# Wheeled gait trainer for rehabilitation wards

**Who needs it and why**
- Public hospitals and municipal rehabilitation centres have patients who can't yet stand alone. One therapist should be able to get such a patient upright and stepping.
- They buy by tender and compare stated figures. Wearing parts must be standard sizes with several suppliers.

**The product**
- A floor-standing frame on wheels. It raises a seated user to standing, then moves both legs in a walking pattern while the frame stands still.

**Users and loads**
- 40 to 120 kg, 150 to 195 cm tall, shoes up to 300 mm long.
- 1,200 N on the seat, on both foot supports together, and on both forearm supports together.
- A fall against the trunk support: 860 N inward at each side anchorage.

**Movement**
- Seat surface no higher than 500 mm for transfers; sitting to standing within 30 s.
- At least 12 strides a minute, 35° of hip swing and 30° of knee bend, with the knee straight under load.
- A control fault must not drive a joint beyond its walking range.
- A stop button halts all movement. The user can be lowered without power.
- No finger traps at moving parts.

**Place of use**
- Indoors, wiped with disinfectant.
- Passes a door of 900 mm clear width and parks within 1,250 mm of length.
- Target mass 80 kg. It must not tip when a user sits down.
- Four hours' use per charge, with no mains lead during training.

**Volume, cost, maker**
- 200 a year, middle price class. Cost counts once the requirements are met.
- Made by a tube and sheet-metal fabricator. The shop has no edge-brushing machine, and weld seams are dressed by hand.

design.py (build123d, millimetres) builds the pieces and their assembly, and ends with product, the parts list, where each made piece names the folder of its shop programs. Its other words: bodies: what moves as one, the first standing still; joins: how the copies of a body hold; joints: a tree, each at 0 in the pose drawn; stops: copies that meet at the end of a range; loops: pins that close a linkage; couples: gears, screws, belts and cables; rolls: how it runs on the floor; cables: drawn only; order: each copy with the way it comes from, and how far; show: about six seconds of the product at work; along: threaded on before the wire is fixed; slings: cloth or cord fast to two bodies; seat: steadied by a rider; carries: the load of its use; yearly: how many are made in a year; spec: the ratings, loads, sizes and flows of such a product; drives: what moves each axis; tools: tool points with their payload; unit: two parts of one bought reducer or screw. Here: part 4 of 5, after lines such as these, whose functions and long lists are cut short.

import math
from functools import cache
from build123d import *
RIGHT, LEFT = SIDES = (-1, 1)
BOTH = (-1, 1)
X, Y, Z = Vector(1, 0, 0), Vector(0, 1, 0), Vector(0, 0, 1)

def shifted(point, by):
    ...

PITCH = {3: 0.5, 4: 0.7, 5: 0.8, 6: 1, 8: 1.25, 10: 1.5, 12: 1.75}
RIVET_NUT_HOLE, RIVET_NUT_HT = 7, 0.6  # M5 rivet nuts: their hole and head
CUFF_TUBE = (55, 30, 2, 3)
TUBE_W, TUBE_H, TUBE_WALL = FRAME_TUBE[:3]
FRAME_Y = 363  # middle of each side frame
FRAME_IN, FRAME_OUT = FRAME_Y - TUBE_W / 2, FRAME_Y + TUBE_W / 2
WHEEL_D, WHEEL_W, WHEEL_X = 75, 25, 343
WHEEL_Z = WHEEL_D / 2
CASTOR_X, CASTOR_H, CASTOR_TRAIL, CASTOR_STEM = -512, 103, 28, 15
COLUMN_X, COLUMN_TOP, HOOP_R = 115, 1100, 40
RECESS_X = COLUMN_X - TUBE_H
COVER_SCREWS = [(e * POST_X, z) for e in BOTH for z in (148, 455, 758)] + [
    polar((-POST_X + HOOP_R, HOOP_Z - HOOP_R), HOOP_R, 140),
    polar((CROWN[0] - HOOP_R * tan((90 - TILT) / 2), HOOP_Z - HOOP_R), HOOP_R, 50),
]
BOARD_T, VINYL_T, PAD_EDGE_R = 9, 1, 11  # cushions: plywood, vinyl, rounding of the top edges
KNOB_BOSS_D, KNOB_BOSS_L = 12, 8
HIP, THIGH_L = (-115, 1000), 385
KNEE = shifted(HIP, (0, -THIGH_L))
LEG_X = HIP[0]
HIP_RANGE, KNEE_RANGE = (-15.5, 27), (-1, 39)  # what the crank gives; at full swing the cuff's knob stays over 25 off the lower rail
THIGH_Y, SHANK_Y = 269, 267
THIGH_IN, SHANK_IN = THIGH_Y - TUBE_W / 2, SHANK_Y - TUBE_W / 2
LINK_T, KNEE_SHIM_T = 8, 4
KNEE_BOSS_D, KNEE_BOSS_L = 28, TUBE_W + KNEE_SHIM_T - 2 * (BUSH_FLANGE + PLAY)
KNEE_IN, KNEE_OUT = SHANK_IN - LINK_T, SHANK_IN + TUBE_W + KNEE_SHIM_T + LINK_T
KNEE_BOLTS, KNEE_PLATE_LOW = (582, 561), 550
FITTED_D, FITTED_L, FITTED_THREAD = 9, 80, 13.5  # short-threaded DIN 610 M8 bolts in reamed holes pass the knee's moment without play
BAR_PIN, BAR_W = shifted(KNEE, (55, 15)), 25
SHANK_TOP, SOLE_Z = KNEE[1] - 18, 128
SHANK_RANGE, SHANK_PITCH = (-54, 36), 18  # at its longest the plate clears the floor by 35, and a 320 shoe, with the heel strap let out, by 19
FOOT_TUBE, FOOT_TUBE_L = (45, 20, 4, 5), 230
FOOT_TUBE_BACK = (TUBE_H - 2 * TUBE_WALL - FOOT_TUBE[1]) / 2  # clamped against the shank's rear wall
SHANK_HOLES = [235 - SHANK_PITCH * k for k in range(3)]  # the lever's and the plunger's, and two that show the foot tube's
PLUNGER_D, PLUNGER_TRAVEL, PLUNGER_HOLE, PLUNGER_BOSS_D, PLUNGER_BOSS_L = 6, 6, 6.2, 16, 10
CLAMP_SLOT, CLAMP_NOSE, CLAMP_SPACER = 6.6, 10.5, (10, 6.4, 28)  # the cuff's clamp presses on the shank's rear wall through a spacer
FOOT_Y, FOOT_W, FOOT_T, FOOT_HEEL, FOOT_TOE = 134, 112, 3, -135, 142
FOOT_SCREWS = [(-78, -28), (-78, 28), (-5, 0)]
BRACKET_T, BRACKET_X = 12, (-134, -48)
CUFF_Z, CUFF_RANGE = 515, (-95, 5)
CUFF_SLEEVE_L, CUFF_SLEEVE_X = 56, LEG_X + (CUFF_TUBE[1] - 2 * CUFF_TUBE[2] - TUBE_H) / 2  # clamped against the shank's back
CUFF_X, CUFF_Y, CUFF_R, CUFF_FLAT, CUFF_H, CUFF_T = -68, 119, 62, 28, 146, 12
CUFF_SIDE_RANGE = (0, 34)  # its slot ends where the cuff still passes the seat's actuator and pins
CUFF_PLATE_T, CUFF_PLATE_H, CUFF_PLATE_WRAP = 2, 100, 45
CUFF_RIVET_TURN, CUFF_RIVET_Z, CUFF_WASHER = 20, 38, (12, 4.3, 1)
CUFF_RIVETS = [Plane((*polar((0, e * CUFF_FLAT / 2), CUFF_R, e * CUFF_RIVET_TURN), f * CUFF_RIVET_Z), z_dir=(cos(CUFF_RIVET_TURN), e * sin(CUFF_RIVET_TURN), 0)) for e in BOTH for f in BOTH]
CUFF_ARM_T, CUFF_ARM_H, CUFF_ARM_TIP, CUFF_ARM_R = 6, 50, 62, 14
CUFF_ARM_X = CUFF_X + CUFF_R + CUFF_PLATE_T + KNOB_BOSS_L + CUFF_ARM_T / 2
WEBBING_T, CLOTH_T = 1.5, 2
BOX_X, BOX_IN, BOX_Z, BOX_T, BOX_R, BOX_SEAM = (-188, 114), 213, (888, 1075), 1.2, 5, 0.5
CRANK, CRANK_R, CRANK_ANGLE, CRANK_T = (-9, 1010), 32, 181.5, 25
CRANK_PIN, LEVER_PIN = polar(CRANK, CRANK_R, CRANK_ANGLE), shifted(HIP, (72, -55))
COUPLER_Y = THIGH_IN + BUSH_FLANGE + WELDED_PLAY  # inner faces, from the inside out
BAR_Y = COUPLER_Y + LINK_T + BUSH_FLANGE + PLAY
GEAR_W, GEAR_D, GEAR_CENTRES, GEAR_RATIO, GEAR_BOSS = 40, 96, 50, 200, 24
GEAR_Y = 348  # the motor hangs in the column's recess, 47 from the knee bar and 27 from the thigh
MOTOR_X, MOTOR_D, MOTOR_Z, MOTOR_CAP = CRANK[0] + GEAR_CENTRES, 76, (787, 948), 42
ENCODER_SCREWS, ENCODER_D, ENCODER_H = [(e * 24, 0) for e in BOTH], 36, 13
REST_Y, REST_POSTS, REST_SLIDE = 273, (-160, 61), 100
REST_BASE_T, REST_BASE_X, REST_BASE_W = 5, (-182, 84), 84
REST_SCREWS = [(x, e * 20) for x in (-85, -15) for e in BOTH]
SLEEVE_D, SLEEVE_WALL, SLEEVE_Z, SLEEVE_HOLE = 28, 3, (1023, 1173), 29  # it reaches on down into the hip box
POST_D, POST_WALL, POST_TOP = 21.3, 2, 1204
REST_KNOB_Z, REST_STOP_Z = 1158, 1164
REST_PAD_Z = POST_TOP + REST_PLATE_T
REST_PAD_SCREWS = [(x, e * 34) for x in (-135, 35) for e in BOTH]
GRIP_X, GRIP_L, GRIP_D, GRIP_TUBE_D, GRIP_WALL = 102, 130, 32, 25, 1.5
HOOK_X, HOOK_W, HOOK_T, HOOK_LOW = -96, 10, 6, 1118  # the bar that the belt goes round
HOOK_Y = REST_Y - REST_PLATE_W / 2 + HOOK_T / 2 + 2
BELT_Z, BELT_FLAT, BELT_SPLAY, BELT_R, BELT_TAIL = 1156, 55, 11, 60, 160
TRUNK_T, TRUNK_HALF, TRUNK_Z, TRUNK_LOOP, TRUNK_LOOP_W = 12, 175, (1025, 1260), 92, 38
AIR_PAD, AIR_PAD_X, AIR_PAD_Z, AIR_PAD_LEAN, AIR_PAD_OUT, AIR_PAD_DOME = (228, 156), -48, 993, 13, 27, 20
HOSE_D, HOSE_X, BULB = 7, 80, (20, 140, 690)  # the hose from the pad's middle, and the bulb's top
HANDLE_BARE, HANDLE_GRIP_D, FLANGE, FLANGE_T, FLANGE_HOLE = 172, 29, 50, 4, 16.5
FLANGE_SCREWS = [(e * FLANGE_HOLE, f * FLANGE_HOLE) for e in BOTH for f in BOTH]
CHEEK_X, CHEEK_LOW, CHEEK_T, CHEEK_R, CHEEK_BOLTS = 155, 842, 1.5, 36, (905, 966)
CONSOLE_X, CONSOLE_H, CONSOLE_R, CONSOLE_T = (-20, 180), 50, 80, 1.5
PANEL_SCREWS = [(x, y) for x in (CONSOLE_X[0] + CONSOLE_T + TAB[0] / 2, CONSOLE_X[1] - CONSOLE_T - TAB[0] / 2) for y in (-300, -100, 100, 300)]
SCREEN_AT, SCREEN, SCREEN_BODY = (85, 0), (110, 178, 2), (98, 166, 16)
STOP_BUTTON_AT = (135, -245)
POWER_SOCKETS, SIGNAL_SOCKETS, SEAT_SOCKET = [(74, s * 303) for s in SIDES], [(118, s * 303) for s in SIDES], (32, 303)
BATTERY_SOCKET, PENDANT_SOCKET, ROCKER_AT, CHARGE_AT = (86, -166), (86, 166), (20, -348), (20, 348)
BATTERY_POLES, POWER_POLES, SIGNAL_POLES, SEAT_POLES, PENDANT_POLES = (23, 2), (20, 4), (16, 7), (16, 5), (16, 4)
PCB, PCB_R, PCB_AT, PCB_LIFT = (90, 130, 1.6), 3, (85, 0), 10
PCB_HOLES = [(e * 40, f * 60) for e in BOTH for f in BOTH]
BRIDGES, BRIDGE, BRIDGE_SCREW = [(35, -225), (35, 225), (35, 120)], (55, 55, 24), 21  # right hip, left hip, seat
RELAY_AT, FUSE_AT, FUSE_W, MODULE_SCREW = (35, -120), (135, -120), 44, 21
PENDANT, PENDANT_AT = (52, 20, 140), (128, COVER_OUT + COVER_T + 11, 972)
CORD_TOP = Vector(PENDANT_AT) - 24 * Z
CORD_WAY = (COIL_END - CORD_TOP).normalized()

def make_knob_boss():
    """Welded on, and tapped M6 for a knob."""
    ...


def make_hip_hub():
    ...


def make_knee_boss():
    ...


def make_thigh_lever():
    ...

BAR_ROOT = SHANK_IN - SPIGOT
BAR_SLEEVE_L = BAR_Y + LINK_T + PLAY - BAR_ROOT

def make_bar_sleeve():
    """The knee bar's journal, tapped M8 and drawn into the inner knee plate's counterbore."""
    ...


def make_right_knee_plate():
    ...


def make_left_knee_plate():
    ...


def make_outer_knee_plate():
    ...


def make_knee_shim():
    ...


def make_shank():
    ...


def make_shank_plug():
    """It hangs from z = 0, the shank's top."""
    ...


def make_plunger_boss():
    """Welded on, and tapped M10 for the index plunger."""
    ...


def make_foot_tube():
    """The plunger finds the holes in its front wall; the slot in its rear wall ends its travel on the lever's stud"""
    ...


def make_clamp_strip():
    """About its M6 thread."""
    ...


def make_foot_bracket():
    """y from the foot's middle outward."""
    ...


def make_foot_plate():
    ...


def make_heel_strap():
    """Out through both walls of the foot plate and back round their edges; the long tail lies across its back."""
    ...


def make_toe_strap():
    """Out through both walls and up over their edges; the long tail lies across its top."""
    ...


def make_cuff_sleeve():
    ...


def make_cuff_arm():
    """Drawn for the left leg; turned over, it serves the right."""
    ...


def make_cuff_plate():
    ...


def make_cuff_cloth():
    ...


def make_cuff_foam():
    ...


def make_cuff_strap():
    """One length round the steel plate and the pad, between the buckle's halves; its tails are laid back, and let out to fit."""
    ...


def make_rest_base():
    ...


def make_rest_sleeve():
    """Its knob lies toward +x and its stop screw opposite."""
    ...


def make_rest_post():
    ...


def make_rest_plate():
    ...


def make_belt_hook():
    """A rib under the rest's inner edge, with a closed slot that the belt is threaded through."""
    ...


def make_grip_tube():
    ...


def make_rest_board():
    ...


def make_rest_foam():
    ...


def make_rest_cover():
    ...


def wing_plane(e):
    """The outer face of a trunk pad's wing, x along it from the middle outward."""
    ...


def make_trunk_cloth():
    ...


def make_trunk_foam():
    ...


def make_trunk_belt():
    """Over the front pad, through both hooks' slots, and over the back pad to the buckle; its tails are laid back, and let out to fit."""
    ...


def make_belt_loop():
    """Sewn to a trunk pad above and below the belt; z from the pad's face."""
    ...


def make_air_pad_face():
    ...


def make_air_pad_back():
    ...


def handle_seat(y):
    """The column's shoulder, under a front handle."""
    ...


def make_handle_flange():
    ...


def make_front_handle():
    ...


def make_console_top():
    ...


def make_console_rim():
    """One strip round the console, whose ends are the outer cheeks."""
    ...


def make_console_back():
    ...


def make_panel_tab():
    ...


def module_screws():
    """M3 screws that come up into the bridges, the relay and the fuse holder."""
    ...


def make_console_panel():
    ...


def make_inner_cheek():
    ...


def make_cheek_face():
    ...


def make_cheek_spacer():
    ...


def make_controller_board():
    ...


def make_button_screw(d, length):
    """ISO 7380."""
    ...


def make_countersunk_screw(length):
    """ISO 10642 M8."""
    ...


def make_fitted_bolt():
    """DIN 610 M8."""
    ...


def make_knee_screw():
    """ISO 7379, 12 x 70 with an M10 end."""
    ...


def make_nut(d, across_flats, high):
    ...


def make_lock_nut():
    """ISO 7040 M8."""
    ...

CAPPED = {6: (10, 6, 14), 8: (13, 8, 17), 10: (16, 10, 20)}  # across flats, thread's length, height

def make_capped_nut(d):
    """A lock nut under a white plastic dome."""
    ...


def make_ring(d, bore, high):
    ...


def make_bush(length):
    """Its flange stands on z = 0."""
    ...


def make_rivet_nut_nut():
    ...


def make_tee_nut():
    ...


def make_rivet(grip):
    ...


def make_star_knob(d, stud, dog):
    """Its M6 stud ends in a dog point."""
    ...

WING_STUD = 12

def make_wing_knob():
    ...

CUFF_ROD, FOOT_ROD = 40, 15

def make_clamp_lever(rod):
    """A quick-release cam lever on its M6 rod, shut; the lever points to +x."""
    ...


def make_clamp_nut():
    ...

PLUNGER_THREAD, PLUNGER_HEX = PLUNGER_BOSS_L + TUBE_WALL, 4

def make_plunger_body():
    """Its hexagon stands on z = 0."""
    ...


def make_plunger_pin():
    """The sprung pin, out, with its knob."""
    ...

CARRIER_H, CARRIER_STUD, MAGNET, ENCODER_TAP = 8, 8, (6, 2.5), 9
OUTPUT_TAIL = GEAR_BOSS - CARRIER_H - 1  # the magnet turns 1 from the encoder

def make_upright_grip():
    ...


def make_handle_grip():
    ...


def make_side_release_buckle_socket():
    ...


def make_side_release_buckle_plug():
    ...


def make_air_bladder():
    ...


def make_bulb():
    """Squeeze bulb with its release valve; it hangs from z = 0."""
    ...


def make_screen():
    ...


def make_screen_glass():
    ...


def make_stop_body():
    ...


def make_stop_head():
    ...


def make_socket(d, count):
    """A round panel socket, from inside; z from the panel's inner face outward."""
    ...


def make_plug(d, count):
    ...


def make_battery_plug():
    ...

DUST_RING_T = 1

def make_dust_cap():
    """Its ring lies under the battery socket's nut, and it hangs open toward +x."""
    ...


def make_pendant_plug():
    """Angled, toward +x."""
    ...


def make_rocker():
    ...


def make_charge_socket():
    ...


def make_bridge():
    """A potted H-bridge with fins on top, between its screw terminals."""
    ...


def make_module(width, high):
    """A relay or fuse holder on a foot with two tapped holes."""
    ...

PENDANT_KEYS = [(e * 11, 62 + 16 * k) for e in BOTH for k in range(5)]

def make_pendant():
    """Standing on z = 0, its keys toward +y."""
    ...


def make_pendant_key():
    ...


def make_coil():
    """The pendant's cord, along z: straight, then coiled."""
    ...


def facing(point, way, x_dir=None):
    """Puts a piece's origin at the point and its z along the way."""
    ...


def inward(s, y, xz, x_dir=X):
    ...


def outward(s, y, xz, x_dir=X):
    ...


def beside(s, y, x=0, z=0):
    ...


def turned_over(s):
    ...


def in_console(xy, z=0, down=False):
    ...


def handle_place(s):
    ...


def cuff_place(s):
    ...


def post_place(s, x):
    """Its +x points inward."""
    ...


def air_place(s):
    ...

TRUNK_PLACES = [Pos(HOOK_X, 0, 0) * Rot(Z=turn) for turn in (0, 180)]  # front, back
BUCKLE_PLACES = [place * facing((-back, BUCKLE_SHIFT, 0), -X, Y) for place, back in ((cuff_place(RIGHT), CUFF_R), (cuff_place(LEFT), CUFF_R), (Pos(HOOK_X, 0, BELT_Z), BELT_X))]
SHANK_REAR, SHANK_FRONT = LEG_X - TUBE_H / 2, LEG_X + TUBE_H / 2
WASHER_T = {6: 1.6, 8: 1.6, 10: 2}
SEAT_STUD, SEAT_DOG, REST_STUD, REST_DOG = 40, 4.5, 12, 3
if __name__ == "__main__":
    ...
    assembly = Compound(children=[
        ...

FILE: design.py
        *[inward(s, THIGH_Y, HIP) * make_hip_hub() for s in SIDES],  # Hip hub
        *[inward(s, THIGH_Y, KNEE) * make_knee_boss() for s in SIDES],  # Knee boss
        *[beside(s, THIGH_IN - LINK_T / 2) * make_thigh_lever() for s in SIDES],  # Thigh lever
        *[outward(s, THIGH_IN, LEVER_PIN) * make_bush(9) for s in SIDES],  # Lever bush
        *[beside(s, THIGH_Y) * outward(e, KNEE_BOSS_L / 2, KNEE) * make_bush(12) for s in SIDES for e in BOTH],  # Knee bush
        *[inward(s, KNEE_IN, KNEE) * make_knee_screw() for s in SIDES],  # Knee screw
        *[outward(s, KNEE_OUT, KNEE) * make_ring(20, 10.5, WASHER_T[10]) for s in SIDES],  # Knee washer
        *[outward(s, KNEE_OUT + WASHER_T[10], KNEE) * make_capped_nut(10) for s in SIDES],  # Knee nut
        beside(RIGHT, KNEE_IN + LINK_T / 2) * make_right_knee_plate(),  # Right knee plate-1
        beside(LEFT, KNEE_IN + LINK_T / 2) * make_left_knee_plate(),  # Left knee plate-1
        *[beside(s, KNEE_OUT - LINK_T / 2) * make_outer_knee_plate() for s in SIDES],  # Outer knee plate
        *[beside(s, KNEE_OUT - LINK_T - KNEE_SHIM_T / 2) * make_knee_shim() for s in SIDES],  # Knee shim
        *[inward(s, KNEE_IN, (LEG_X, z)) * make_fitted_bolt() for s in SIDES for z in KNEE_BOLTS],  # Shank bolt
        *[outward(s, KNEE_OUT, (LEG_X, z)) * make_capped_nut(8) for s in SIDES for z in KNEE_BOLTS],  # Shank nut
        *[outward(s, BAR_ROOT, BAR_PIN) * make_bar_sleeve() for s in SIDES],  # Bar sleeve
        *[inward(s, KNEE_IN, BAR_PIN) * make_countersunk_screw(40) for s in SIDES],  # Bar screw
        *[outward(s, BAR_ROOT + BAR_SLEEVE_L, BAR_PIN) * make_ring(16, 8.4, WASHER_T[8]) for s in SIDES],  # Bar washer
        *[outward(s, BAR_ROOT + BAR_SLEEVE_L + WASHER_T[8], BAR_PIN) * make_capped_nut(8) for s in SIDES],  # Bar nut
        *[beside(s, SHANK_Y) * make_shank() for s in SIDES],  # Shank
        *[beside(s, SHANK_Y, LEG_X, SHANK_TOP) * make_shank_plug() for s in SIDES],  # Shank plug
        *[facing((SHANK_FRONT, s * SHANK_Y, SHANK_HOLES[0]), X) * make_plunger_boss() for s in SIDES],  # Plunger boss
        *[facing((SHANK_FRONT + PLUNGER_BOSS_L, s * SHANK_Y, SHANK_HOLES[0]), X) * make_plunger_body() for s in SIDES],  # Plunger body

        *[facing((SHANK_FRONT + PLUNGER_BOSS_L, s * SHANK_Y, SHANK_HOLES[0]), X) * make_plunger_pin() for s in SIDES],  # Plunger pin
        *[beside(s, SHANK_Y, SHANK_REAR + TUBE_WALL + FOOT_TUBE[2], SHANK_HOLES[0]) * make_clamp_strip() for s in SIDES],  # Clamp strip
        *[facing((SHANK_REAR, s * SHANK_Y, SHANK_HOLES[0]), -X, -Z) * make_clamp_lever(FOOT_ROD) for s in SIDES],  # Foot lever
        *[facing((SHANK_REAR - CUFF_TUBE[2], s * SHANK_Y, CUFF_Z), -X, -Z) * make_clamp_lever(CUFF_ROD) for s in SIDES],  # Cuff lever
        *[facing((SHANK_REAR + TUBE_WALL, s * SHANK_Y, CUFF_Z), X) * make_ring(*CLAMP_SPACER) for s in SIDES],  # Clamp spacer
        *[facing((SHANK_REAR + TUBE_WALL + CLAMP_SPACER[2], s * SHANK_Y, CUFF_Z), X) * make_clamp_nut() for s in SIDES],  # Clamp nut
        *[beside(s, SHANK_Y, -FOOT_TUBE_BACK) * make_foot_tube() for s in SIDES],  # Foot tube
        *[beside(s, FOOT_Y, z=SOLE_Z - BRACKET_T / 2) * turned_over(s) * make_foot_bracket() for s in SIDES],  # Foot bracket
        *[beside(s, FOOT_Y, z=SOLE_Z) * make_foot_plate() for s in SIDES],  # Foot plate
        *[beside(s, FOOT_Y + y, x, SOLE_Z + FOOT_T) * make_button_screw(5, 10) for s in SIDES for x, y in FOOT_SCREWS],  # Foot screw
        *[beside(s, FOOT_Y, z=SOLE_Z) * make_heel_strap() for s in SIDES],  # Heel strap
        *[beside(s, FOOT_Y, z=SOLE_Z) * make_toe_strap() for s in SIDES],  # Toe strap
        *[beside(s, SHANK_Y, CUFF_SLEEVE_X, CUFF_Z) * make_cuff_sleeve() for s in SIDES],  # Cuff sleeve
        *[Pos(0, 0, CUFF_Z) * turned_over(s) * make_cuff_arm() for s in SIDES],  # Cuff arm
        *[cuff_place(s) * make_cuff_plate() for s in SIDES],  # Cuff plate
        *[cuff_place(s) * facing((CUFF_R + CUFF_PLATE_T, 0, 0), X) * make_knob_boss() for s in SIDES],  # Knob boss
        *[facing((CUFF_ARM_X + CUFF_ARM_T / 2, s * CUFF_Y, CUFF_Z), X, Z) * make_wing_knob() for s in SIDES],  # Wing knob
        *[cuff_place(s) * make_cuff_cloth() for s in SIDES],  # Cuff cloth
        *[cuff_place(s) * make_cuff_foam() for s in SIDES],  # Cuff foam
        *[cuff_place(s) * seat.offset(CUFF_PLATE_T).location * make_rivet(CUFF_PLATE_T + CLOTH_T + CUFF_WASHER[2]) for s in SIDES for seat in CUFF_RIVETS],  # Cuff rivet
        *[cuff_place(s) * seat.offset(-CLOTH_T - CUFF_WASHER[2]).location * make_ring(*CUFF_WASHER) for s in SIDES for seat in CUFF_RIVETS],  # Cuff washer
        *[cuff_place(s) * make_cuff_strap() for s in SIDES],  # Cuff strap
        # forearm rests, belt and air pads
        *[beside(s, REST_Y, z=BOX_Z[1]) * make_rest_base() for s in SIDES],  # Rest base
        *[beside(s, REST_Y + y, x, BOX_Z[1] + REST_BASE_T) * make_button_screw(6, 12) for s in SIDES for x, y in REST_SCREWS],  # Rest base screw
        *[post_place(s, x) * make_rest_sleeve() for s in SIDES for x in REST_POSTS],  # Rest sleeve
        *[post_place(s, x) * facing((SLEEVE_D / 2 - SLEEVE_WALL, 0, REST_KNOB_Z), X) * make_knob_boss() for s in SIDES for x in REST_POSTS],  # Knob boss
        *[post_place(s, x) * facing((POST_D / 2 + REST_STUD, 0, REST_KNOB_Z), X) * make_star_knob(34, REST_STUD, REST_DOG) for s in SIDES for x in REST_POSTS],  # Rest knob
        *[post_place(s, x) * facing((-SLEEVE_D / 2, 0, REST_STOP_Z), -X) * make_button_screw(3, 6) for s in SIDES for x in REST_POSTS],  # Rest stop screw
        *[post_place(s, x) * make_rest_post() for s in SIDES for x in REST_POSTS],  # Rest post
        *[beside(s, REST_Y, z=POST_TOP) * make_rest_plate() for s in SIDES],  # Rest plate
        *[beside(s, HOOK_Y) * make_belt_hook() for s in SIDES],  # Belt hook
        Pos(HOOK_X, 0, BELT_Z) * make_trunk_belt(),  # Trunk belt-1
        *[beside(s, REST_Y, GRIP_X, REST_PAD_Z) * make_grip_tube() for s in SIDES],  # Grip tube
        *[beside(s, REST_Y, GRIP_X, REST_PAD_Z) * make_upright_grip() for s in SIDES],  # Upright grip
        *[beside(s, REST_Y, z=REST_PAD_Z) * make_rest_board() for s in SIDES],  # Rest board
        *[beside(s, REST_Y, z=REST_PAD_Z) * make_rest_foam() for s in SIDES],  # Rest foam
        *[beside(s, REST_Y, z=REST_PAD_Z) * make_rest_cover() for s in SIDES],  # Rest cover
        *[beside(s, REST_Y + y, x, REST_PAD_Z + BOARD_T) * make_tee_nut() for s in SIDES for x, y in REST_PAD_SCREWS],  # Rest tee nut
        *[facing((x, s * (REST_Y + y), POST_TOP), -Z) * make_button_screw(6, 12) for s in SIDES for x, y in REST_PAD_SCREWS],  # Rest pad screw
        *[place * make_trunk_cloth() for place in TRUNK_PLACES],  # Trunk cloth
        *[place * make_trunk_foam() for place in TRUNK_PLACES],  # Trunk foam
        *[place * wing_plane(e).location * Pos(TRUNK_LOOP - BELT_FLAT, e * BELT_Z, 0) * make_belt_loop() for place in TRUNK_PLACES for e in BOTH],  # Belt loop
        *[place * make_side_release_buckle_socket() for place in BUCKLE_PLACES],  # Buckle socket
        *[place * make_side_release_buckle_plug() for place in BUCKLE_PLACES],  # Buckle plug
        *[air_place(s) * make_air_pad_back() for s in SIDES],  # Air pad back
        *[air_place(s) * Rot(Y=180) * make_air_pad_face() for s in SIDES],  # Air pad face
        *[air_place(s) * Rot(Y=180) * Pos(0, 0, -6) * make_air_bladder() for s in SIDES],  # Air bladder
        *[beside(s, BULB[1], BULB[0], BULB[2]) * make_bulb() for s in SIDES],  # Squeeze bulb
        # front handles and console
        *[handle_seat(s * FRAME_Y).location * Pos(*p) * make_rivet_nut_nut() for s in SIDES for p in FLANGE_SCREWS],  # Rivet nut
        *[handle_seat(s * FRAME_Y).offset(RIVET_NUT_HT).location * make_handle_flange() for s in SIDES],  # Handle flange
        *[handle_place(s) * make_front_handle() for s in SIDES],  # Front handle
        *[handle_place(s) * make_handle_grip() for s in SIDES],  # Handle grip
        *[handle_seat(s * FRAME_Y).location * Pos(*p, RIVET_NUT_HT + FLANGE_T) * make_button_screw(5, 16) for s in SIDES for p in FLANGE_SCREWS],  # Handle screw
        in_console((0, 0), CONSOLE_H - CONSOLE_T) * make_console_top(),  # Console top-1
        in_console((0, 0)) * make_console_rim(),  # Console rim-1
        in_console((CONSOLE_X[0], 0)) * make_console_back(),  # Console back-1
        *[in_console(p, CONSOLE_T) * make_panel_tab() for p in PANEL_SCREWS],  # Panel tab
        *[beside(s, FRAME_IN + CHEEK_T / 2) * make_inner_cheek() for s in SIDES],  # Inner cheek
        *[beside(s, FRAME_Y) * make_cheek_face() for s in SIDES],  # Cheek face
        *[facing((COLUMN_X, s * FRAME_Y, z), X) * make_cheek_spacer() for s in SIDES for z in CHEEK_BOLTS],  # Cheek spacer
        *[facing((CHEEK_X, s * FRAME_Y, z), X) * make_button_screw(8, 75) for s in SIDES for z in CHEEK_BOLTS],  # Console bolt
        *[facing((RECESS_X, s * FRAME_Y, z), -X) * make_lock_nut() for s in SIDES for z in CHEEK_BOLTS],  # Console nut
        in_console((0, 0)) * make_console_panel(),  # Console panel-1
        *[in_console(p, down=True) * make_button_screw(4, 8) for p in PANEL_SCREWS],  # Panel screw
        in_console(SCREEN_AT, CONSOLE_H) * make_screen(),  # Touch screen-1
        in_console(SCREEN_AT, CONSOLE_H) * make_screen_glass(),  # Screen glass-1
        in_console(STOP_BUTTON_AT, CONSOLE_H) * make_stop_body(),  # Stop button body-1
        in_console(STOP_BUTTON_AT, CONSOLE_H) * make_stop_head(),  # Stop button head-1
        in_console(STOP_BUTTON_AT, CONSOLE_H - CONSOLE_T, down=True) * make_nut(22, 27, 5),  # Stop button nut-1
        *[in_console(shifted(PCB_AT, p)) * make_ring(4.2, 3, PCB_LIFT) for p in PCB_HOLES],  # Standoff
        in_console(PCB_AT, PCB_LIFT) * make_controller_board(),  # Controller board-1
        *[in_console(shifted(PCB_AT, p), PCB_LIFT + PCB[2]) * make_button_screw(3, 6) for p in PCB_HOLES],  # Board screw
        *[in_console(p, CONSOLE_T) * make_bridge() for p in BRIDGES],  # Motor bridge
        in_console(RELAY_AT, CONSOLE_T) * make_module(30, 30),  # Power relay-1
        in_console(FUSE_AT, CONSOLE_T) * make_module(FUSE_W, 24),  # Fuse holder-1
        *[in_console(p, down=True) * make_button_screw(3, 8) for p in module_screws()],  # Module screw
        in_console(BATTERY_SOCKET, CONSOLE_T, down=True) * make_socket(*BATTERY_POLES),  # Battery socket-1
        in_console(BATTERY_SOCKET, down=True) * Rot(Z=-90) * make_dust_cap(),  # Dust cap-1
        in_console(BATTERY_SOCKET, -DUST_RING_T, down=True) * make_nut(BATTERY_POLES[0], 27, 3),  # Battery socket nut-1
        in_console(BATTERY_SOCKET, CONSOLE_T, down=True) * make_battery_plug(),  # Battery plug-1
        *[in_console(p, CONSOLE_T, down=True) * make_socket(*POWER_POLES) for p in POWER_SOCKETS],  # Power socket
        *[in_console(p, down=True) * make_nut(POWER_POLES[0], 23, 3) for p in POWER_SOCKETS],  # Power socket nut
        *[in_console(p, CONSOLE_T, down=True) * make_plug(*POWER_POLES) for p in POWER_SOCKETS],  # Power plug
        *[in_console(p, CONSOLE_T, down=True) * make_socket(*SIGNAL_POLES) for p in SIGNAL_SOCKETS],  # Signal socket
        in_console(SEAT_SOCKET, CONSOLE_T, down=True) * make_socket(*SEAT_POLES),  # Seat socket-1
        in_console(PENDANT_SOCKET, CONSOLE_T, down=True) * make_socket(*PENDANT_POLES),  # Pendant socket-1
        *[in_console(p, down=True) * make_nut(SIGNAL_POLES[0], 19, 3) for p in SIGNAL_SOCKETS + [SEAT_SOCKET, PENDANT_SOCKET]],  # Signal socket nut
        *[in_console(p, CONSOLE_T, down=True) * make_plug(*SIGNAL_POLES) for p in SIGNAL_SOCKETS],  # Signal plug
        in_console(SEAT_SOCKET, CONSOLE_T, down=True) * make_plug(*SEAT_POLES),  # Seat plug-1
        in_console(PENDANT_SOCKET, CONSOLE_T, down=True) * Rot(Z=-90) * make_pendant_plug(),  # Pendant plug-1
        in_console(ROCKER_AT, down=True) * Rot(Z=90) * make_rocker(),  # Power switch-1
        in_console(CHARGE_AT, down=True) * make_charge_socket(),  # Charge socket-1
        in_console(CHARGE_AT, CONSOLE_T) * make_nut(8, 13, 4),  # Charge socket nut-1
        Pos(*PENDANT_AT) * make_pendant(),  # Pendant-1
        *[Pos(*PENDANT_AT) * outward(LEFT, PENDANT[1] / 2, p) * make_pendant_key() for p in PENDANT_KEYS],  # Pendant key
        facing(CORD_TOP, CORD_WAY) * make_coil(),  # Pendant coil-1
    ])


# ---------------------------------------------------------------- product

WHITE = "#eef0f2 paint"
BLACK_CLOTH, VINYL = "#1d1d20 fabric", "#2b2930 leather"
SIDE_NAME = {RIGHT: "right", LEFT: "left"}
REST_KNOBS = ("rear knob", "front knob")


def made(material, finish, *names):
    return {name: {"folder": name.lower().replace(" ", "_"), "material": material, "finish": finish} for name in names}


def standard(code, *names, finish="stainless steel"):
    return {name: {"bought": code, "finish": finish} for name in names}


def unit(what, material, finish, grams, *threads):
    return {"bought": what, "material": material, "finish": finish, "grams": grams, **({"threads": list(threads)} if threads else {})}


def thread(d, start, end, male=False, pitch=None):
    start, end = ([0, 0, p] if isinstance(p, (int, float)) else list(p) for p in (start, end))
    return {"male": male, "d": d, "pitch": pitch or PITCH[d], "from": start, "to": end}


def capped_nuts(d, grams, *names):
    return {name: unit(f"lock nut M{d} with white plastic cap", "zinc steel", "white plastic", grams, thread(d, 0, CAPPED[d][1])) for name in names}


def bushes(length, *names):
    return {name: unit(f"flanged composite bush 12 x 14 x {length}, flange 20", "mild steel strip with sintered bronze and PTFE lining", "tin-plated steel", 0.45 * length) for name in names}


GEAR_MOTOR = "worm gear motor 24 V 200 W 3000 rpm with 200:1 reducer and spring-applied brake, 76 N m rated and 130 N m peak, 25 mm keyed shaft, flange mounted"
ACTUATOR = "electric linear actuator 24 V, 8000 N, 4 mm/s, 5 A, stroke 115, self-locking, with end switches, position potentiometer and manual lowering"
SENSOR_MAGNET = "diametrically magnetised magnet 6 x 2.5 in an aluminium carrier with M6 stud"
PLUNGER = "short index plunger M10, hardened pin 6, travel 6, with rest position"
CASTOR = "medical swivel castor 75 x 25, M12 x 15 stem, total brake, 100 kg"
CLAMP = "quick-release cam lever M6 with nut"
BUCKLE = "side-release buckle 50 mm, acetal, black"
STOP_BUTTON = "emergency stop button 22 mm, twist release, 2 NC"
HAND_CONTROL = "hand control with ten keys, magnet and coiled cord"
SCREEN_UNIT = "7 inch serial touch screen 5 V 3 W"

# Steel screws that have no lock nut are set with medium thread locker; those of the crank and its links are of grade 10.9
PIECES = {
    **made("mild steel S235", WHITE, "Base rail", "Right column", "Left column", "Brace", "Loop handle", "Wheel cheek", "Battery ledge", "Base bow", "Castor boss",
           "Pivot lug", "Actuator lug", "Arm lug", "Seat boss", "Seat sleeve", "Seat plate", "Knob boss", "Drive plate", "Hip hub", "Knee boss", "Thigh lever", "Knee bar",
           "Knee shim", "Shank plug", "Plunger boss", "Cuff sleeve", "Cuff plate", "Rest sleeve", "Rest post", "Grip tube", "Handle flange", "Front handle", "Cheek spacer"),
    **made("structural steel S355", WHITE, "Rear leg", "Front rail", "Rail plate", "Centre post", "Beam plate", "Seat beam", "Beam strut", "Seat arm", "Thigh", "Shank", "Foot bracket",
           "Right knee plate", "Left knee plate", "Outer knee plate", "Foot tube", "Foot plate", "Cuff arm", "Top plate", "Rest base", "Rest plate", "Belt hook"),
    **made("steel DC01", WHITE, "Right hip cover", "Left hip cover", "Console top", "Console rim", "Console back", "Panel tab", "Inner cheek", "Cheek face"),
    **made("aluminium 5052-H32", WHITE, "Outer cover", "Inner cover", "Console panel"),
    **made("alloy steel 42CrMo4", "zinc steel", "Crank", "Coupler"),
    **made("mild steel S235", "zinc steel", "Bearing spacer", "End washer", "Stop post", "Column sleeve", "Clamp strip"),
    **made("steel C45", "blackened steel", "Hip shaft", "Seat pin", "Actuator pin"),
    **made("alloy steel 42CrMo4", "blackened steel", "Crank pin", "Coupler pin", "Bar sleeve"),
    **made("plywood", "plywood", "Seat board", "Rest board"),
    **made("foam", "grey foam", "Seat foam", "Rest foam", "Battery pad"),
    **made("foam", "#1d1d20 foam", "Cuff foam", "Trunk foam"),  # closed-cell, as it lies bare against the user
    **made("leather", VINYL, "Seat cover", "Rest cover"),
    **made("fabric", BLACK_CLOTH, "Heel strap", "Toe strap", "Cuff cloth", "Cuff strap", "Trunk cloth", "Trunk belt", "Belt loop", "Air pad back", "Air pad face"),  # nylon cloth and webbing, coated with polyurethane
    **made("FR4", "green", "Controller board"),
    **standard("ISO7380 M8x60", "Bow bolt"),
    **standard("ISO7380 M8x55", "Axle bolt"),
    **standard("ISO7380 M8x40", "Rail bolt"),
    **standard("ISO7380 M8x75", "Console bolt"),
    **standard("ISO7380 M8x20", "End screw"),
    **standard("ISO7380 M6x45", "Beam bolt"),
    **standard("ISO7380 M6x12", "Seat screw", "Rest base screw", "Rest pad screw"),
    **standard("ISO7380 M6x10", "Pin screw"),
    **standard("ISO7380 M5x10", "Foot screw"),
    **standard("ISO7380 M5x16", "Handle screw", "Leg screw"),
    **standard("ISO7380 M4x12", "Hip cover screw", "Outer cover screw", "Inner cover screw"),
    **standard("ISO7380 M4x8", "Panel screw"),
    **standard("ISO7380 M3x8", "Module screw"),
    **standard("ISO7380 M3x6", "Board screw", "Rest stop screw"),
    **standard("ISO4762 M8x10", "Drive bolt", finish="zinc steel"),
    **standard("ISO4762 M8x16", "Shaft screw", "Reducer screw", finish="zinc steel"),
    **standard("ISO4762 M8x20", "Coupler screw", finish="blackened steel"),
    **standard("ISO4762 M8x40", "Pinch screw", finish="blackened steel"),
    **standard("ISO4762 M8x60", "Stop screw", finish="zinc steel"),
    **standard("ISO4762 M3x10", "Encoder screw", finish="zinc steel"),
    **standard("ISO10642 M8x40", "Bar screw", finish="blackened steel"),
    **standard("ISO7040 M8", "Axle nut", "Rail nut", "Console nut"),
    **standard("ISO4035 M8x1", "Charge socket nut"),
    **standard("ISO7089 M8", "Bar washer"),
    **standard("ISO7089 M10", "Knee washer"),
    **standard("BEARING 6205", "Hip bearing inner", "Hip bearing outer", finish="steel"),
    **standard("CLINCH M4", "Cover nut", finish="zinc steel"),
    **standard("STANDOFF M3x10", "Standoff", finish="zinc steel"),
    **standard("RIVET 4x5", "Cuff rivet"),
    **standard("SWITCH rocker", "Power switch", finish="black plastic"),
    **standard("JACK 5.5x2.1", "Charge socket", finish="black plastic"),
    **capped_nuts(6, 3, "Beam nut"),
    **capped_nuts(8, 6, "Bow nut", "Shank nut", "Bar nut"),
    **capped_nuts(10, 12, "Knee nut"),
    **bushes(9, "Coupler bush", "Bar bush", "Lever bush"),
    **bushes(12, "Knee bush", "Seat bush"),
    **{name: unit("tee nut M6 x 9, four prongs, steel", "mild steel", "zinc steel", 3.8, thread(6, -7.7, 1.3)) for name in ("Seat tee nut", "Rest tee nut")},
    # Rivet nuts have the shape that they are sold in; setting folds their necks
    "Rivet nut": unit("blind rivet nut M5, reduced head, sheet 0.5-3, steel", "zinc steel", "zinc steel", 1.64, thread(5, -6.4, -11.9)),
    "Leg nut": unit("blind rivet nut M5, countersunk head, sheet 1.5-3.5, steel", "zinc steel", "zinc steel", 1.6, thread(5, -6.5, -12)),
    "Column nut": unit("smooth-bodied rivet nut M4 x 10.5, small head, steel", "zinc steel", "zinc steel", 1.1, thread(4, -5.5, -10)),
    "Pin washer": unit("large washer ISO 7093 M6", "stainless steel", "stainless steel", 2.8),
    "Cuff washer": unit("large washer ISO 7093 M4", "stainless steel", "stainless steel", 0.8),
    "Circlip": unit("shaft circlip DIN 471 12 x 1, groove 11.5 x 1.1", "spring steel", "blackened spring steel", 0.496) | {"flexible": True},
    "Crank key": unit("parallel key DIN6885 A 8 x 7 x 20, steel C45", "steel C45", "steel", 8),
    "Shank bolt": unit("fitted bolt DIN 610 M8 x 80, shank 9, grade 10.9", "alloy steel", "zinc steel", 44, thread(8, FITTED_THREAD - FITTED_L, -FITTED_L, True)),
    "Knee screw": unit("shoulder screw 12 x 70, M10, ISO 7379, 12.9", "alloy steel", "blackened steel", 85, thread(10, KNEE_IN - KNEE_OUT, KNEE_IN - KNEE_OUT - 16, True)),
    "Seat knob": unit("star knob 44, M6x40 stud of grade 8.8 with dog point 4 x 4.5", "pa6, glass-filled", "black plastic", 32, thread(6, 0, -SEAT_STUD, True)),
    "Rest knob": unit("star knob 34, M6x12 stud of grade 8.8 with dog point 4 x 3", "pa6, glass-filled", "black plastic", 16, thread(6, 0, -REST_STUD, True)),
    "Wing knob": unit("wing knob 40, M6x12 stud", "pa6, glass-filled", "black plastic", 10, thread(6, 0, -WING_STUD, True)),
    "Foot lever": unit("quick-release cam lever, M6x15 stud", "aluminium and steel", "black paint", 24, thread(6, -2, -FOOT_ROD, True)),
    "Plunger body": unit(PLUNGER, "steel", "blackened steel", 8, thread(10, 0, -PLUNGER_THREAD, True)),
    "Plunger pin": unit(PLUNGER, "hardened steel with a pa6 knob", "black plastic", 8),
    "Cuff lever": unit(CLAMP, "aluminium and steel", "black paint", 28, thread(6, -15, -CUFF_ROD, True)),
    "Clamp spacer": unit("plain round spacer 10 x 6.4 x 28", "mild steel", "zinc steel", 10),
    "Clamp nut": unit(CLAMP, "steel", "black paint", 9, thread(6, 0, 12)),
    "Front wheel": unit("solid wheel 75 x 25, bore 8, ball bearings, rubber, 100 kg", "rubber", "black rubber", 150),
    "Castor head": unit(CASTOR, "zinc steel", "#d9d7d2 plastic", 90, thread(12, 0, CASTOR_STEM, True)),
    "Castor fork": unit(CASTOR, "pa6, glass-filled", "#d9d7d2 plastic", 150),
    "Castor pedal": unit(CASTOR, "pa6, glass-filled", "#77797c plastic", 14),
    "Castor cap": unit(CASTOR, "pa6", "#45474a plastic", 1),
    "Castor wheel": unit(CASTOR, "rubber", "#77797c rubber", 105),
    "Leg plug": unit("tube end plug for tube 45 x 20 x 2", "LDPE", "white plastic", 4),
    "Arm plug": unit("tube end plug for tube 30 x 30 x 3", "LDPE", "black plastic", 4),
    **{name: unit("cable tie 3.5 x 200", "pa66", "black plastic", 0.8) for name in ("Cable tie", "Column tie", "Battery tie")},
    "Inner brush": unit("self-adhesive strip brush, 50 mm nylon bristles", "pa6", "black plastic", 25),
    "Outer brush": unit("self-adhesive strip brush, 65 mm nylon bristles", "pa6", "black plastic", 22),
    "Battery": unit("lithium-ion battery pack 24 V 25 Ah 40 A with protection board, thermistor and a 40 A fuse at its terminal", "lithium cells in a plastic case", "blue plastic", 3775),
    "Actuator housing": unit(ACTUATOR, "pa6 and steel", "black plastic", 1150),
    "Actuator tube": unit(ACTUATOR, "aluminium", "aluminium", 260),
    "Actuator rod": unit(ACTUATOR, "stainless steel", "chrome", 420),
    "Lowering ring": unit(ACTUATOR, "pa6", "black plastic", 10),
    **{f"{SIDE_NAME[s].capitalize()} reducer case": unit(GEAR_MOTOR, "aluminium", "aluminium", 1300, *[thread(3, (x, s * GEAR_BOSS, z), (x, s * (GEAR_BOSS - ENCODER_TAP), z)) for x, z in ENCODER_SCREWS])
       for s in SIDES},
    "Reducer output": unit(GEAR_MOTOR, "steel and bronze", "bronze", 1050, thread(6, -OUTPUT_TAIL, CARRIER_STUD + 2 - OUTPUT_TAIL)),
    "Motor stator": unit(GEAR_MOTOR, "steel and ferrite", "#77756e steel", 1250),
    "Motor rotor": unit(GEAR_MOTOR, "steel and copper", "copper", 950),
    "Motor brake": unit(GEAR_MOTOR, "steel", "zinc steel", 350),
    "Motor cap": unit(GEAR_MOTOR, "steel", "#77756e steel", 110),
    "Motor cap screw": unit(GEAR_MOTOR, "steel", "zinc steel", 0.5),
    "Magnet carrier": unit(SENSOR_MAGNET, "aluminium", "aluminium", 2.3, thread(6, 0, -CARRIER_STUD, True)),
    "Encoder magnet": unit(SENSOR_MAGNET, "neodymium", "nickel", 0.5),
    "Crank encoder": unit("absolute magnetic angle sensor 5 V, 12 bit, on-axis", "pbt", "black plastic", 25),
    "Home switch": unit("inductive proximity switch M12 x 1, 4 mm, 24 V, NPN", "brass", "nickel", 30, thread(12, -14, 34, True, 1)),
    "Home switch nut": unit("thin nut M12 x 1", "brass", "nickel", 4, thread(12, 0, 4, pitch=1)),
    "Stop rubber": unit("rubber buffer sleeve 22 x 15.5 x 20", "rubber NBR", "black rubber", 4),
    "Grommet": unit("split rubber grommet for a 25 mm hole, 25 x 19, 1.2 mm panel", "rubber", "black rubber", 2),
    "Battery grommet": unit("split rubber grommet for a 14 mm hole, 14 x 10, 1.5 mm panel", "rubber", "black rubber", 0.7),
    "Upright grip": unit("closed rubber hand grip 32 x 130 for 25 mm tube", "rubber", "#26282c rubber", 42),
    "Handle grip": unit("closed foam hand grip 29 x 200 for 22 mm tube", "foam", "#26282c rubber", 22),
    "Buckle socket": unit(BUCKLE, "pom", "black plastic", 12.2),
    "Buckle plug": unit(BUCKLE, "pom", "black plastic", 10.8),
    "Air bladder": unit("inflation bladder 180 x 105 with tube", "TPU", "grey rubber", 30),
    "Squeeze bulb": unit("inflation bulb with release valve", "rubber", "#202023 rubber", 35),
    "Touch screen": unit(SCREEN_UNIT, "pc-abs", "black plastic", 210),
    "Screen glass": unit(SCREEN_UNIT, "glass", "#1b86d4 plastic", 35),
    "Stop button body": unit(STOP_BUTTON, "pa6", "yellow plastic", 25, thread(22, 0, -14, True, 1)),
    "Stop button head": unit(STOP_BUTTON, "pa6", "#d0201a plastic", 8),
    "Stop button nut": unit("panel nut M22 x 1", "pa6", "black plastic", 2, thread(22, 0, 5, pitch=1)),
    "Motor bridge": unit("H-bridge motor driver module 24 V 30 A with current sense and brake output", "aluminium", "black anodised aluminium", 70,
                         *[thread(3, (e * BRIDGE_SCREW, e * BRIDGE_SCREW, 0), (e * BRIDGE_SCREW, e * BRIDGE_SCREW, 8)) for e in BOTH]),
    "Power relay": unit("power relay 24 V coil, 60 A, on a foot", "pbt", "black plastic", 45, *[thread(3, (0, e * MODULE_SCREW, 0), (0, e * MODULE_SCREW, 7)) for e in BOTH]),
    "Fuse holder": unit("five-way blade fuse holder on two buses, with 20 A, 20 A, 5 A, 5 A and 2 A fuses", "pa6", "black plastic", 55, *[thread(3, (0, e * MODULE_SCREW, 0), (0, e * MODULE_SCREW, 7)) for e in BOTH]),
    "Battery socket": unit("round panel socket M23, 2 pins, 45 A", "zinc", "nickel", 28, thread(23, 0, 12, True, 1)),
    "Battery socket nut": unit("panel nut M23 x 1", "brass", "nickel", 5, thread(23, 0, 3, pitch=1)),
    "Dust cap": unit("tethered dust cap for an M23 panel socket", "rubber", "black rubber", 3),
    "Power socket": unit("round panel socket M20, 4 pins, 25 A", "zinc", "nickel", 18, thread(20, 0, 12, True, 1)),
    "Power socket nut": unit("panel nut M20 x 1", "brass", "nickel", 4, thread(20, 0, 3, pitch=1)),
    "Power plug": unit("round keyed cable plug M20, 4 contacts, 25 A", "zinc", "nickel", 30, thread(20, 6, 12, pitch=1)),
    "Battery plug": unit("moulded keyed battery plug M23, 2 shrouded contacts, 45 A", "pa6", "black plastic", 45, thread(23, 6, 12, pitch=1)),
    **{f"{name} socket": unit(f"GX16 keyed panel socket, {pins} pins, 5 A", "zinc", "nickel", 11, thread(d, 0, 12, True, 1)) for name, (d, pins) in (("Signal", SIGNAL_POLES), ("Seat", SEAT_POLES), ("Pendant", PENDANT_POLES))},
    "Signal socket nut": unit("panel nut M16 x 1", "brass", "nickel", 3, thread(16, 0, 3, pitch=1)),
    **{f"{name} plug": unit(f"GX16 keyed cable plug, {pins} contacts, 5 A", "zinc", "nickel", 20, thread(d, 6, 12, pitch=1)) for name, (d, pins) in (("Signal", SIGNAL_POLES), ("Seat", SEAT_POLES))},
    "Pendant plug": unit("moulded angled GX16 keyed plug, 4 contacts", "pvc", "#d8d6cf plastic", 14, thread(16, 6, 12, pitch=1)),
    "Pendant": unit(HAND_CONTROL, "abs", "#dfe2e4 plastic", 95),
    "Pendant key": unit(HAND_CONTROL, "silicone", "#2f9bd6 plastic", 0.2),
    "Pendant coil": unit(HAND_CONTROL, "pur", "#d8d6cf plastic", 70),
}


def backed_out(length):
    """The degrees that draw an M6 stud this far back."""
    return 360 * length / PITCH[6]


def run(name, first, last=None):
    return [f"{name}-{k}" for k in range(first, (last or first) + 1)]


def of(s, *names):
    """One side's copies; (name, n) where each side has n."""
    pairs = [name if isinstance(name, tuple) else (name, 1) for name in names]
    return [copy for name, n in pairs for copy in run(name, 1 + n * (s == LEFT), n + n * (s == LEFT))]


def one(s, name):
    return of(s, name)[0]


def handed(s, name):
    return f"{SIDE_NAME[s].capitalize()} {name}-1"


def side(s, name):
    return f"{SIDE_NAME[s]} {name}"


def point(s, y, xz):
    return [xz[0], s * y, xz[1]]


def cuff_boss(s):
    return f"Knob boss-{2 + (s == LEFT)}"


def rest_bosses(s):
    return run("Knob boss", 4, 5) if s == RIGHT else run("Knob boss", 6, 7)


BELT = ["Trunk belt-1", "Buckle socket-3", "Buckle plug-3", *run("Trunk cloth", 1, 2), *run("Trunk foam", 1, 2), *run("Belt loop", 1, 4)]


def side_bodies(s):
    return {side(s, name): copies for name, copies in {
        "rotor": of(s, "Motor rotor"),
        "crank": of(s, "Reducer output", "Magnet carrier", "Encoder magnet", "Crank", "Crank key", "Pinch screw", "Crank pin", "Circlip"),
        "coupler": of(s, "Coupler", "Coupler bush", "Coupler pin", "Coupler screw"),
        "knee bar": of(s, "Knee bar", ("Bar bush", 2)),
        "thigh": of(s, "Thigh", "Hip hub", "Knee boss", "Thigh lever", "Lever bush", ("Knee bush", 2), ("Hip bearing outer", 2)),
        "shank": of(s, "Shank", "Outer knee plate", "Knee shim", ("Shank bolt", 2), ("Shank nut", 2), "Knee screw", "Knee washer", "Knee nut", "Bar sleeve", "Bar screw", "Bar washer", "Bar nut")
        + of(s, "Shank plug", "Plunger boss", "Plunger body", "Foot lever", "Clamp strip") + [handed(s, "knee plate")],
        "plunger": of(s, "Plunger pin"),
        "foot": of(s, "Foot tube", "Foot bracket", "Foot plate", ("Foot screw", 3), "Heel strap", "Toe strap"),
        "cuff arm": of(s, "Cuff sleeve", "Cuff arm", "Cuff lever", "Clamp spacer", "Clamp nut"),
        "cuff": of(s, "Cuff plate", "Wing knob", "Cuff cloth", "Cuff foam", ("Cuff rivet", 4), ("Cuff washer", 4), "Cuff strap", "Buckle socket", "Buckle plug") + [cuff_boss(s)],
        "rest": of(s, ("Rest post", 2), "Rest plate", "Belt hook", "Grip tube", "Upright grip", "Rest board", "Rest foam", "Rest cover", ("Rest tee nut", 4), ("Rest pad screw", 4))
        + BELT * (s == RIGHT),
        **{name: [knob] for name, knob in zip(REST_KNOBS, of(s, ("Rest knob", 2)))},
        "front wheel": of(s, "Front wheel"),
        "castor": of(s, "Castor fork", "Castor pedal", ("Castor cap", 2)),
        "rear wheel": of(s, "Castor wheel"),
        "bulb": of(s, "Squeeze bulb"),
    }.items()}


def joint(name, kind, on, moves, at, axis, **more):
    return {"name": name, "type": kind, "on": on, "moves": moves, "at": list(at), "axis": list(axis), **more}


def on_hose(s, below):
    return (air_place(s) * Pos(-s * HOSE_X, -below, 0)).position

def side_joints(s):
    def own(name, kind, on, moves, *rest, **more):
        return joint(side(s, name), kind, on if on == "frame" else side(s, on), side(s, moves), *rest, **more)

    return [
        own("crank", "hinge", "frame", "crank", point(s, GEAR_Y, CRANK), -Y),
        own("rotor", "hinge", "frame", "rotor", point(s, GEAR_Y, (MOTOR_X, MOTOR_Z[1])), Z),
        own("hip", "hinge", "frame", "thigh", point(s, THIGH_Y, HIP), -Y, range=HIP_RANGE),
        own("knee", "hinge", "thigh", "shank", point(s, THIGH_Y, KNEE), Y, range=KNEE_RANGE),
        own("coupler", "hinge", "crank", "coupler", point(s, COUPLER_Y + LINK_T / 2, CRANK_PIN), Y),
        own("knee bar", "hinge", "crank", "knee bar", point(s, BAR_Y + LINK_T / 2, CRANK_PIN), Y),
        own("shank length", "slide", "shank", "foot", point(s, SHANK_Y, (LEG_X, SHANK_HOLES[0])), -Z, range=SHANK_RANGE, holds_by=of(s, "Clamp strip", "Foot tube"),
            after={side(s, "plunger"): PLUNGER_TRAVEL}),
        own("plunger", "slide", "shank", "plunger", point(s, SHANK_Y, (SHANK_FRONT, SHANK_HOLES[0])), X, range=[0, PLUNGER_TRAVEL], holds_by=of(s, "Plunger body", "Plunger pin")),
        own("cuff height", "slide", "shank", "cuff arm", point(s, SHANK_Y, (LEG_X, CUFF_Z)), Z, range=CUFF_RANGE, holds_by=of(s, "Clamp spacer", "Shank")),
        own("cuff side", "slide", "cuff arm", "cuff", point(s, CUFF_Y, (CUFF_ARM_X, CUFF_Z)), s * Y, range=CUFF_SIDE_RANGE, holds_by=of(s, "Wing knob", "Cuff arm")),
        own("rest height", "slide", "frame", "rest", point(s, REST_Y, (REST_POSTS[0], REST_KNOB_Z)), Z, range=[0, REST_SLIDE], holds_by=[one(s, ("Rest knob", 2)), one(s, ("Rest post", 2))],
            after={side(s, knob): backed_out(REST_DOG + 0.5) for knob in REST_KNOBS}),
        *[own(knob, "screw", "frame", knob, point(s, REST_Y - SLEEVE_D / 2, (x, REST_KNOB_Z)), -s * Y, pitch=PITCH[6], range=[0, backed_out(REST_DOG + KNOB_BOSS_L + 1)], comes_out=True) for knob, x in zip(REST_KNOBS, REST_POSTS)],
        own("front wheel", "hinge", "frame", "front wheel", point(s, FRAME_Y, (WHEEL_X, WHEEL_Z)), Y),
        own("swivel", "hinge", "frame", "castor", point(s, FRAME_Y, (CASTOR_X, CASTOR_H - 10)), Z),
        own("rear wheel", "hinge", "castor", "rear wheel", point(s, FRAME_Y, (CASTOR_X - CASTOR_TRAIL, WHEEL_Z)), Y),
        own("bulb", "hinge", "frame", "bulb", on_hose(s, AIR_PAD[1] / 2), Y, slack=True),
    ]


def side_stops(s):
    ends = [("shank length", SHANK_RANGE, of(s, "Foot lever", "Foot tube")), ("cuff height", CUFF_RANGE, of(s, "Cuff lever", "Shank")),
            ("cuff side", CUFF_SIDE_RANGE, of(s, "Wing knob", "Cuff arm")), ("rest height", (0, REST_SLIDE), [one(s, ("Rest stop screw", 2)), one(s, ("Rest post", 2))])]
    return [{"joint": side(s, name), "at": at, "between": pair} for name, span, pair in ends for at in span]


def joined(how, host, *copies):
    return [[copy, host, how] for copy in copies]


def side_joins(s):
    """Welds are MIG fillets on tube and plate, TIG on the console's sheet."""
    column, sleeves = handed(s, "column"), of(s, ("Rest sleeve", 2))
    return [
        *joined("weld", one(s, "Base rail"), column, *of(s, "Brace", ("Wheel cheek", 2))),
        *joined("weld", column, *of(s, "Brace", "Loop handle")),
        *joined("crimp", column, *of(s, ("Rivet nut", 4), ("Column nut", 12))),
        *joined("crimp", one(s, "Rear leg"), *of(s, ("Leg nut", 2))),
        *joined("weld", one(s, "Rear leg"), one(s, "Castor boss")),
        *joined("press", one(s, "Rear leg"), one(s, "Leg plug")),
        *joined("weld", one(s, "Rail plate"), *run("Front rail", 1, 2)),
        *joined("weld", "Seat beam-1", *of(s, "Pivot lug", "Actuator lug")),
        *joined("weld", "Seat arm-1", one(s, "Arm lug")),
        *joined("press", "Seat boss-1", one(s, "Seat bush")),
        *joined("weld", one(s, "Drive plate"), one(s, "Top plate")),  # bevelled, welded from above and dressed flush on both faces, clear of the reducer's flange
        *joined("press", one(s, "Hip hub"), *of(s, ("Hip bearing outer", 2))),
        *joined("clamp", one(s, "Reducer output"), one(s, "Crank")),
        *[[rubber, post, "press"] for rubber, post in zip(of(s, ("Stop rubber", 2)), of(s, ("Stop post", 2)))],
        *joined("press", one(s, "Crank"), one(s, "Crank pin")),
        *joined("press", one(s, "Coupler"), one(s, "Coupler bush")),
        *joined("snap", one(s, "Crank pin"), one(s, "Circlip")),
        *joined("press", one(s, "Knee bar"), *of(s, ("Bar bush", 2))),
        *joined("press", handed(s, "hip cover"), *of(s, ("Cover nut", 2))),
        *joined("snap", handed(s, "hip cover"), one(s, "Grommet")),
        *joined("glue", handed(s, "hip cover"), one(s, "Inner brush")),
        *joined("glue", one(s, "Drive plate"), one(s, "Outer brush")),
        *joined("tie", column, "Battery tie-1" if s == RIGHT else "Column tie-1"),
        *joined("weld", one(s, "Thigh"), *of(s, "Hip hub", "Knee boss", "Thigh lever")),
        *joined("press", one(s, "Thigh lever"), one(s, "Lever bush")),
        *joined("press", one(s, "Knee boss"), *of(s, ("Knee bush", 2))),
        *joined("weld", one(s, "Shank"), *of(s, "Shank plug", "Plunger boss")),
        *joined("weld", one(s, "Foot bracket"), one(s, "Foot tube")),  # bevelled and welded right through; the bead, 4 wide and FOOT_BEAD high, is ground smooth at both toes
        *joined("tie", one(s, "Foot plate"), *of(s, "Heel strap", "Toe strap")),  # led through the slots and closed by hook and loop
        *joined("weld", one(s, "Cuff sleeve"), one(s, "Cuff arm")),
        *joined("weld", one(s, "Cuff plate"), cuff_boss(s)),
        *joined("glue", one(s, "Cuff cloth"), one(s, "Cuff foam")),
        *joined("sew", one(s, "Cuff cloth"), one(s, "Cuff strap")),
        *joined("tie", one(s, "Cuff strap"), *of(s, "Buckle socket", "Buckle plug")),  # led over the buckle's bars and laid back
        *joined("weld", one(s, "Rest base"), *sleeves),
        *[[boss, sleeve, "weld"] for boss, sleeve in zip(rest_bosses(s), sleeves)],
        *joined("weld", one(s, "Rest plate"), *of(s, ("Rest post", 2), "Belt hook", "Grip tube")),
        *joined("press", one(s, "Grip tube"), one(s, "Upright grip")),
        *joined("press", one(s, "Rest board"), *of(s, ("Rest tee nut", 4))),
        *joined("glue", one(s, "Rest board"), *of(s, "Rest foam", "Rest cover")),  # the cover is also turned under and stapled
        *joined("glue", one(s, "Trunk cloth"), one(s, "Trunk foam")),
        *joined("sew", one(s, "Trunk cloth"), "Trunk belt-1", *of(s, ("Belt loop", 2))),
        *joined("sew", one(s, "Air pad face"), one(s, "Air pad back")),
        *joined("glue", one(s, "Air pad face"), one(s, "Air bladder")),  # a strip of tape
        *joined("glue", handed(s, "hip cover"), one(s, "Air pad back")),  # self-adhesive hook and loop, so that it comes off
        *joined("weld", one(s, "Handle flange"), one(s, "Front handle")),
        *joined("press", one(s, "Front handle"), one(s, "Handle grip")),
        *joined("weld", one(s, "Cheek face"), "Console rim-1", *of(s, "Inner cheek", ("Cheek spacer", 2))),
        *joined("weld", "Console back-1", one(s, "Inner cheek")),
    ]


JOINS = [
    *[join for s in SIDES for join in side_joins(s)],
    *joined("weld", "Right column-1", "Battery ledge-1"),
    *joined("glue", "Battery ledge-1", "Battery pad-1"),
    *joined("snap", "Inner cover-1", "Battery grommet-1"),
    *joined("weld", "Centre post-1", *run("Front rail", 1, 2)),
    *joined("tie", "Front rail-1", *run("Cable tie", 1, 3)),
    *joined("weld", "Beam plate-1", "Seat beam-1", "Beam strut-1"),
    *joined("weld", "Seat beam-1", "Beam strut-1"),
    *joined("weld", "Seat arm-1", "Seat boss-1"),
    *joined("press", "Seat arm-1", "Arm plug-1"),
    *joined("weld", "Seat sleeve-1", "Seat plate-1", "Knob boss-1"),
    *joined("press", "Seat board-1", *run("Seat tee nut", 1, 4)),
    *joined("glue", "Seat board-1", "Seat foam-1", "Seat cover-1"),  # the cover is also turned under and stapled
    *joined("sew", "Trunk belt-1", "Buckle socket-3", "Buckle plug-3"),
    *joined("weld", "Console top-1", "Console rim-1", "Console back-1"),
    *joined("weld", "Console back-1", *run("Panel tab", 1, 4)),
    *joined("weld", "Console rim-1", *run("Panel tab", 5, 8)),
    *joined("glue", "Console top-1", "Touch screen-1"),  # adhesive tape under its rim
    *joined("press", "Console panel-1", *run("Standoff", 1, 4)),
    *joined("snap", "Console panel-1", "Power switch-1"),
    *joined("crimp", "Pendant-1", "Pendant coil-1"),  # held by its moulded cord grip
    *joined("magnet", "Console rim-1", "Pendant-1"),
]


def put(copies, way=None, travel=40, **more):
    copies = [copies] if isinstance(copies, str) else list(copies)
    return {"put": copies, **({"from": list(way), "travel": travel} if way is not None else {}), **more}


def group(name, steps, way=None, travel=40, **more):
    """Built aside, then put in as one."""
    return [{"group": name, "steps": steps}, put("@" + name, way, travel, **more)]


def side_frame(s):
    ledge = [put("Battery ledge-1", -Y, 60), put("Battery pad-1", -Z, 20)] * (s == RIGHT)
    steps = [put(of(s, "Base rail")), put(handed(s, "column"), Z), put(of(s, "Brace"), X), put(of(s, "Loop handle"), -X), put(of(s, ("Wheel cheek", 2)), -Z), *ledge]
    nuts = of(s, ("Column nut", 12))
    steps += [put(nuts[:len(COVER_SCREWS)], s * Y, 15), put(nuts[len(COVER_SCREWS):], -s * Y, 15)]
    leg = [put(of(s, "Rear leg")), put(of(s, "Castor boss"), -Z), put(of(s, "Leg plug"), -X), put(of(s, ("Leg nut", 2)), Z, 15)]
    return [
        *group(side(s, "side frame"), steps, -X, 80),
        put(of(s, ("Bow bolt", 2)), s * Y, 70), put(of(s, ("Bow nut", 2)), -s * Y, 20),
        put(of(s, "Front wheel"), -Z, 80), put(of(s, "Axle bolt"), s * Y, 65), put(of(s, "Axle nut"), -s * Y, 20),
        *group(side(s, "rear leg"), leg, -X, 140), put(of(s, ("Leg screw", 2)), Z, 20),
        put(of(s, "Castor head", "Castor fork", "Castor pedal", ("Castor cap", 2), "Castor wheel"), -Z, 30),
    ]
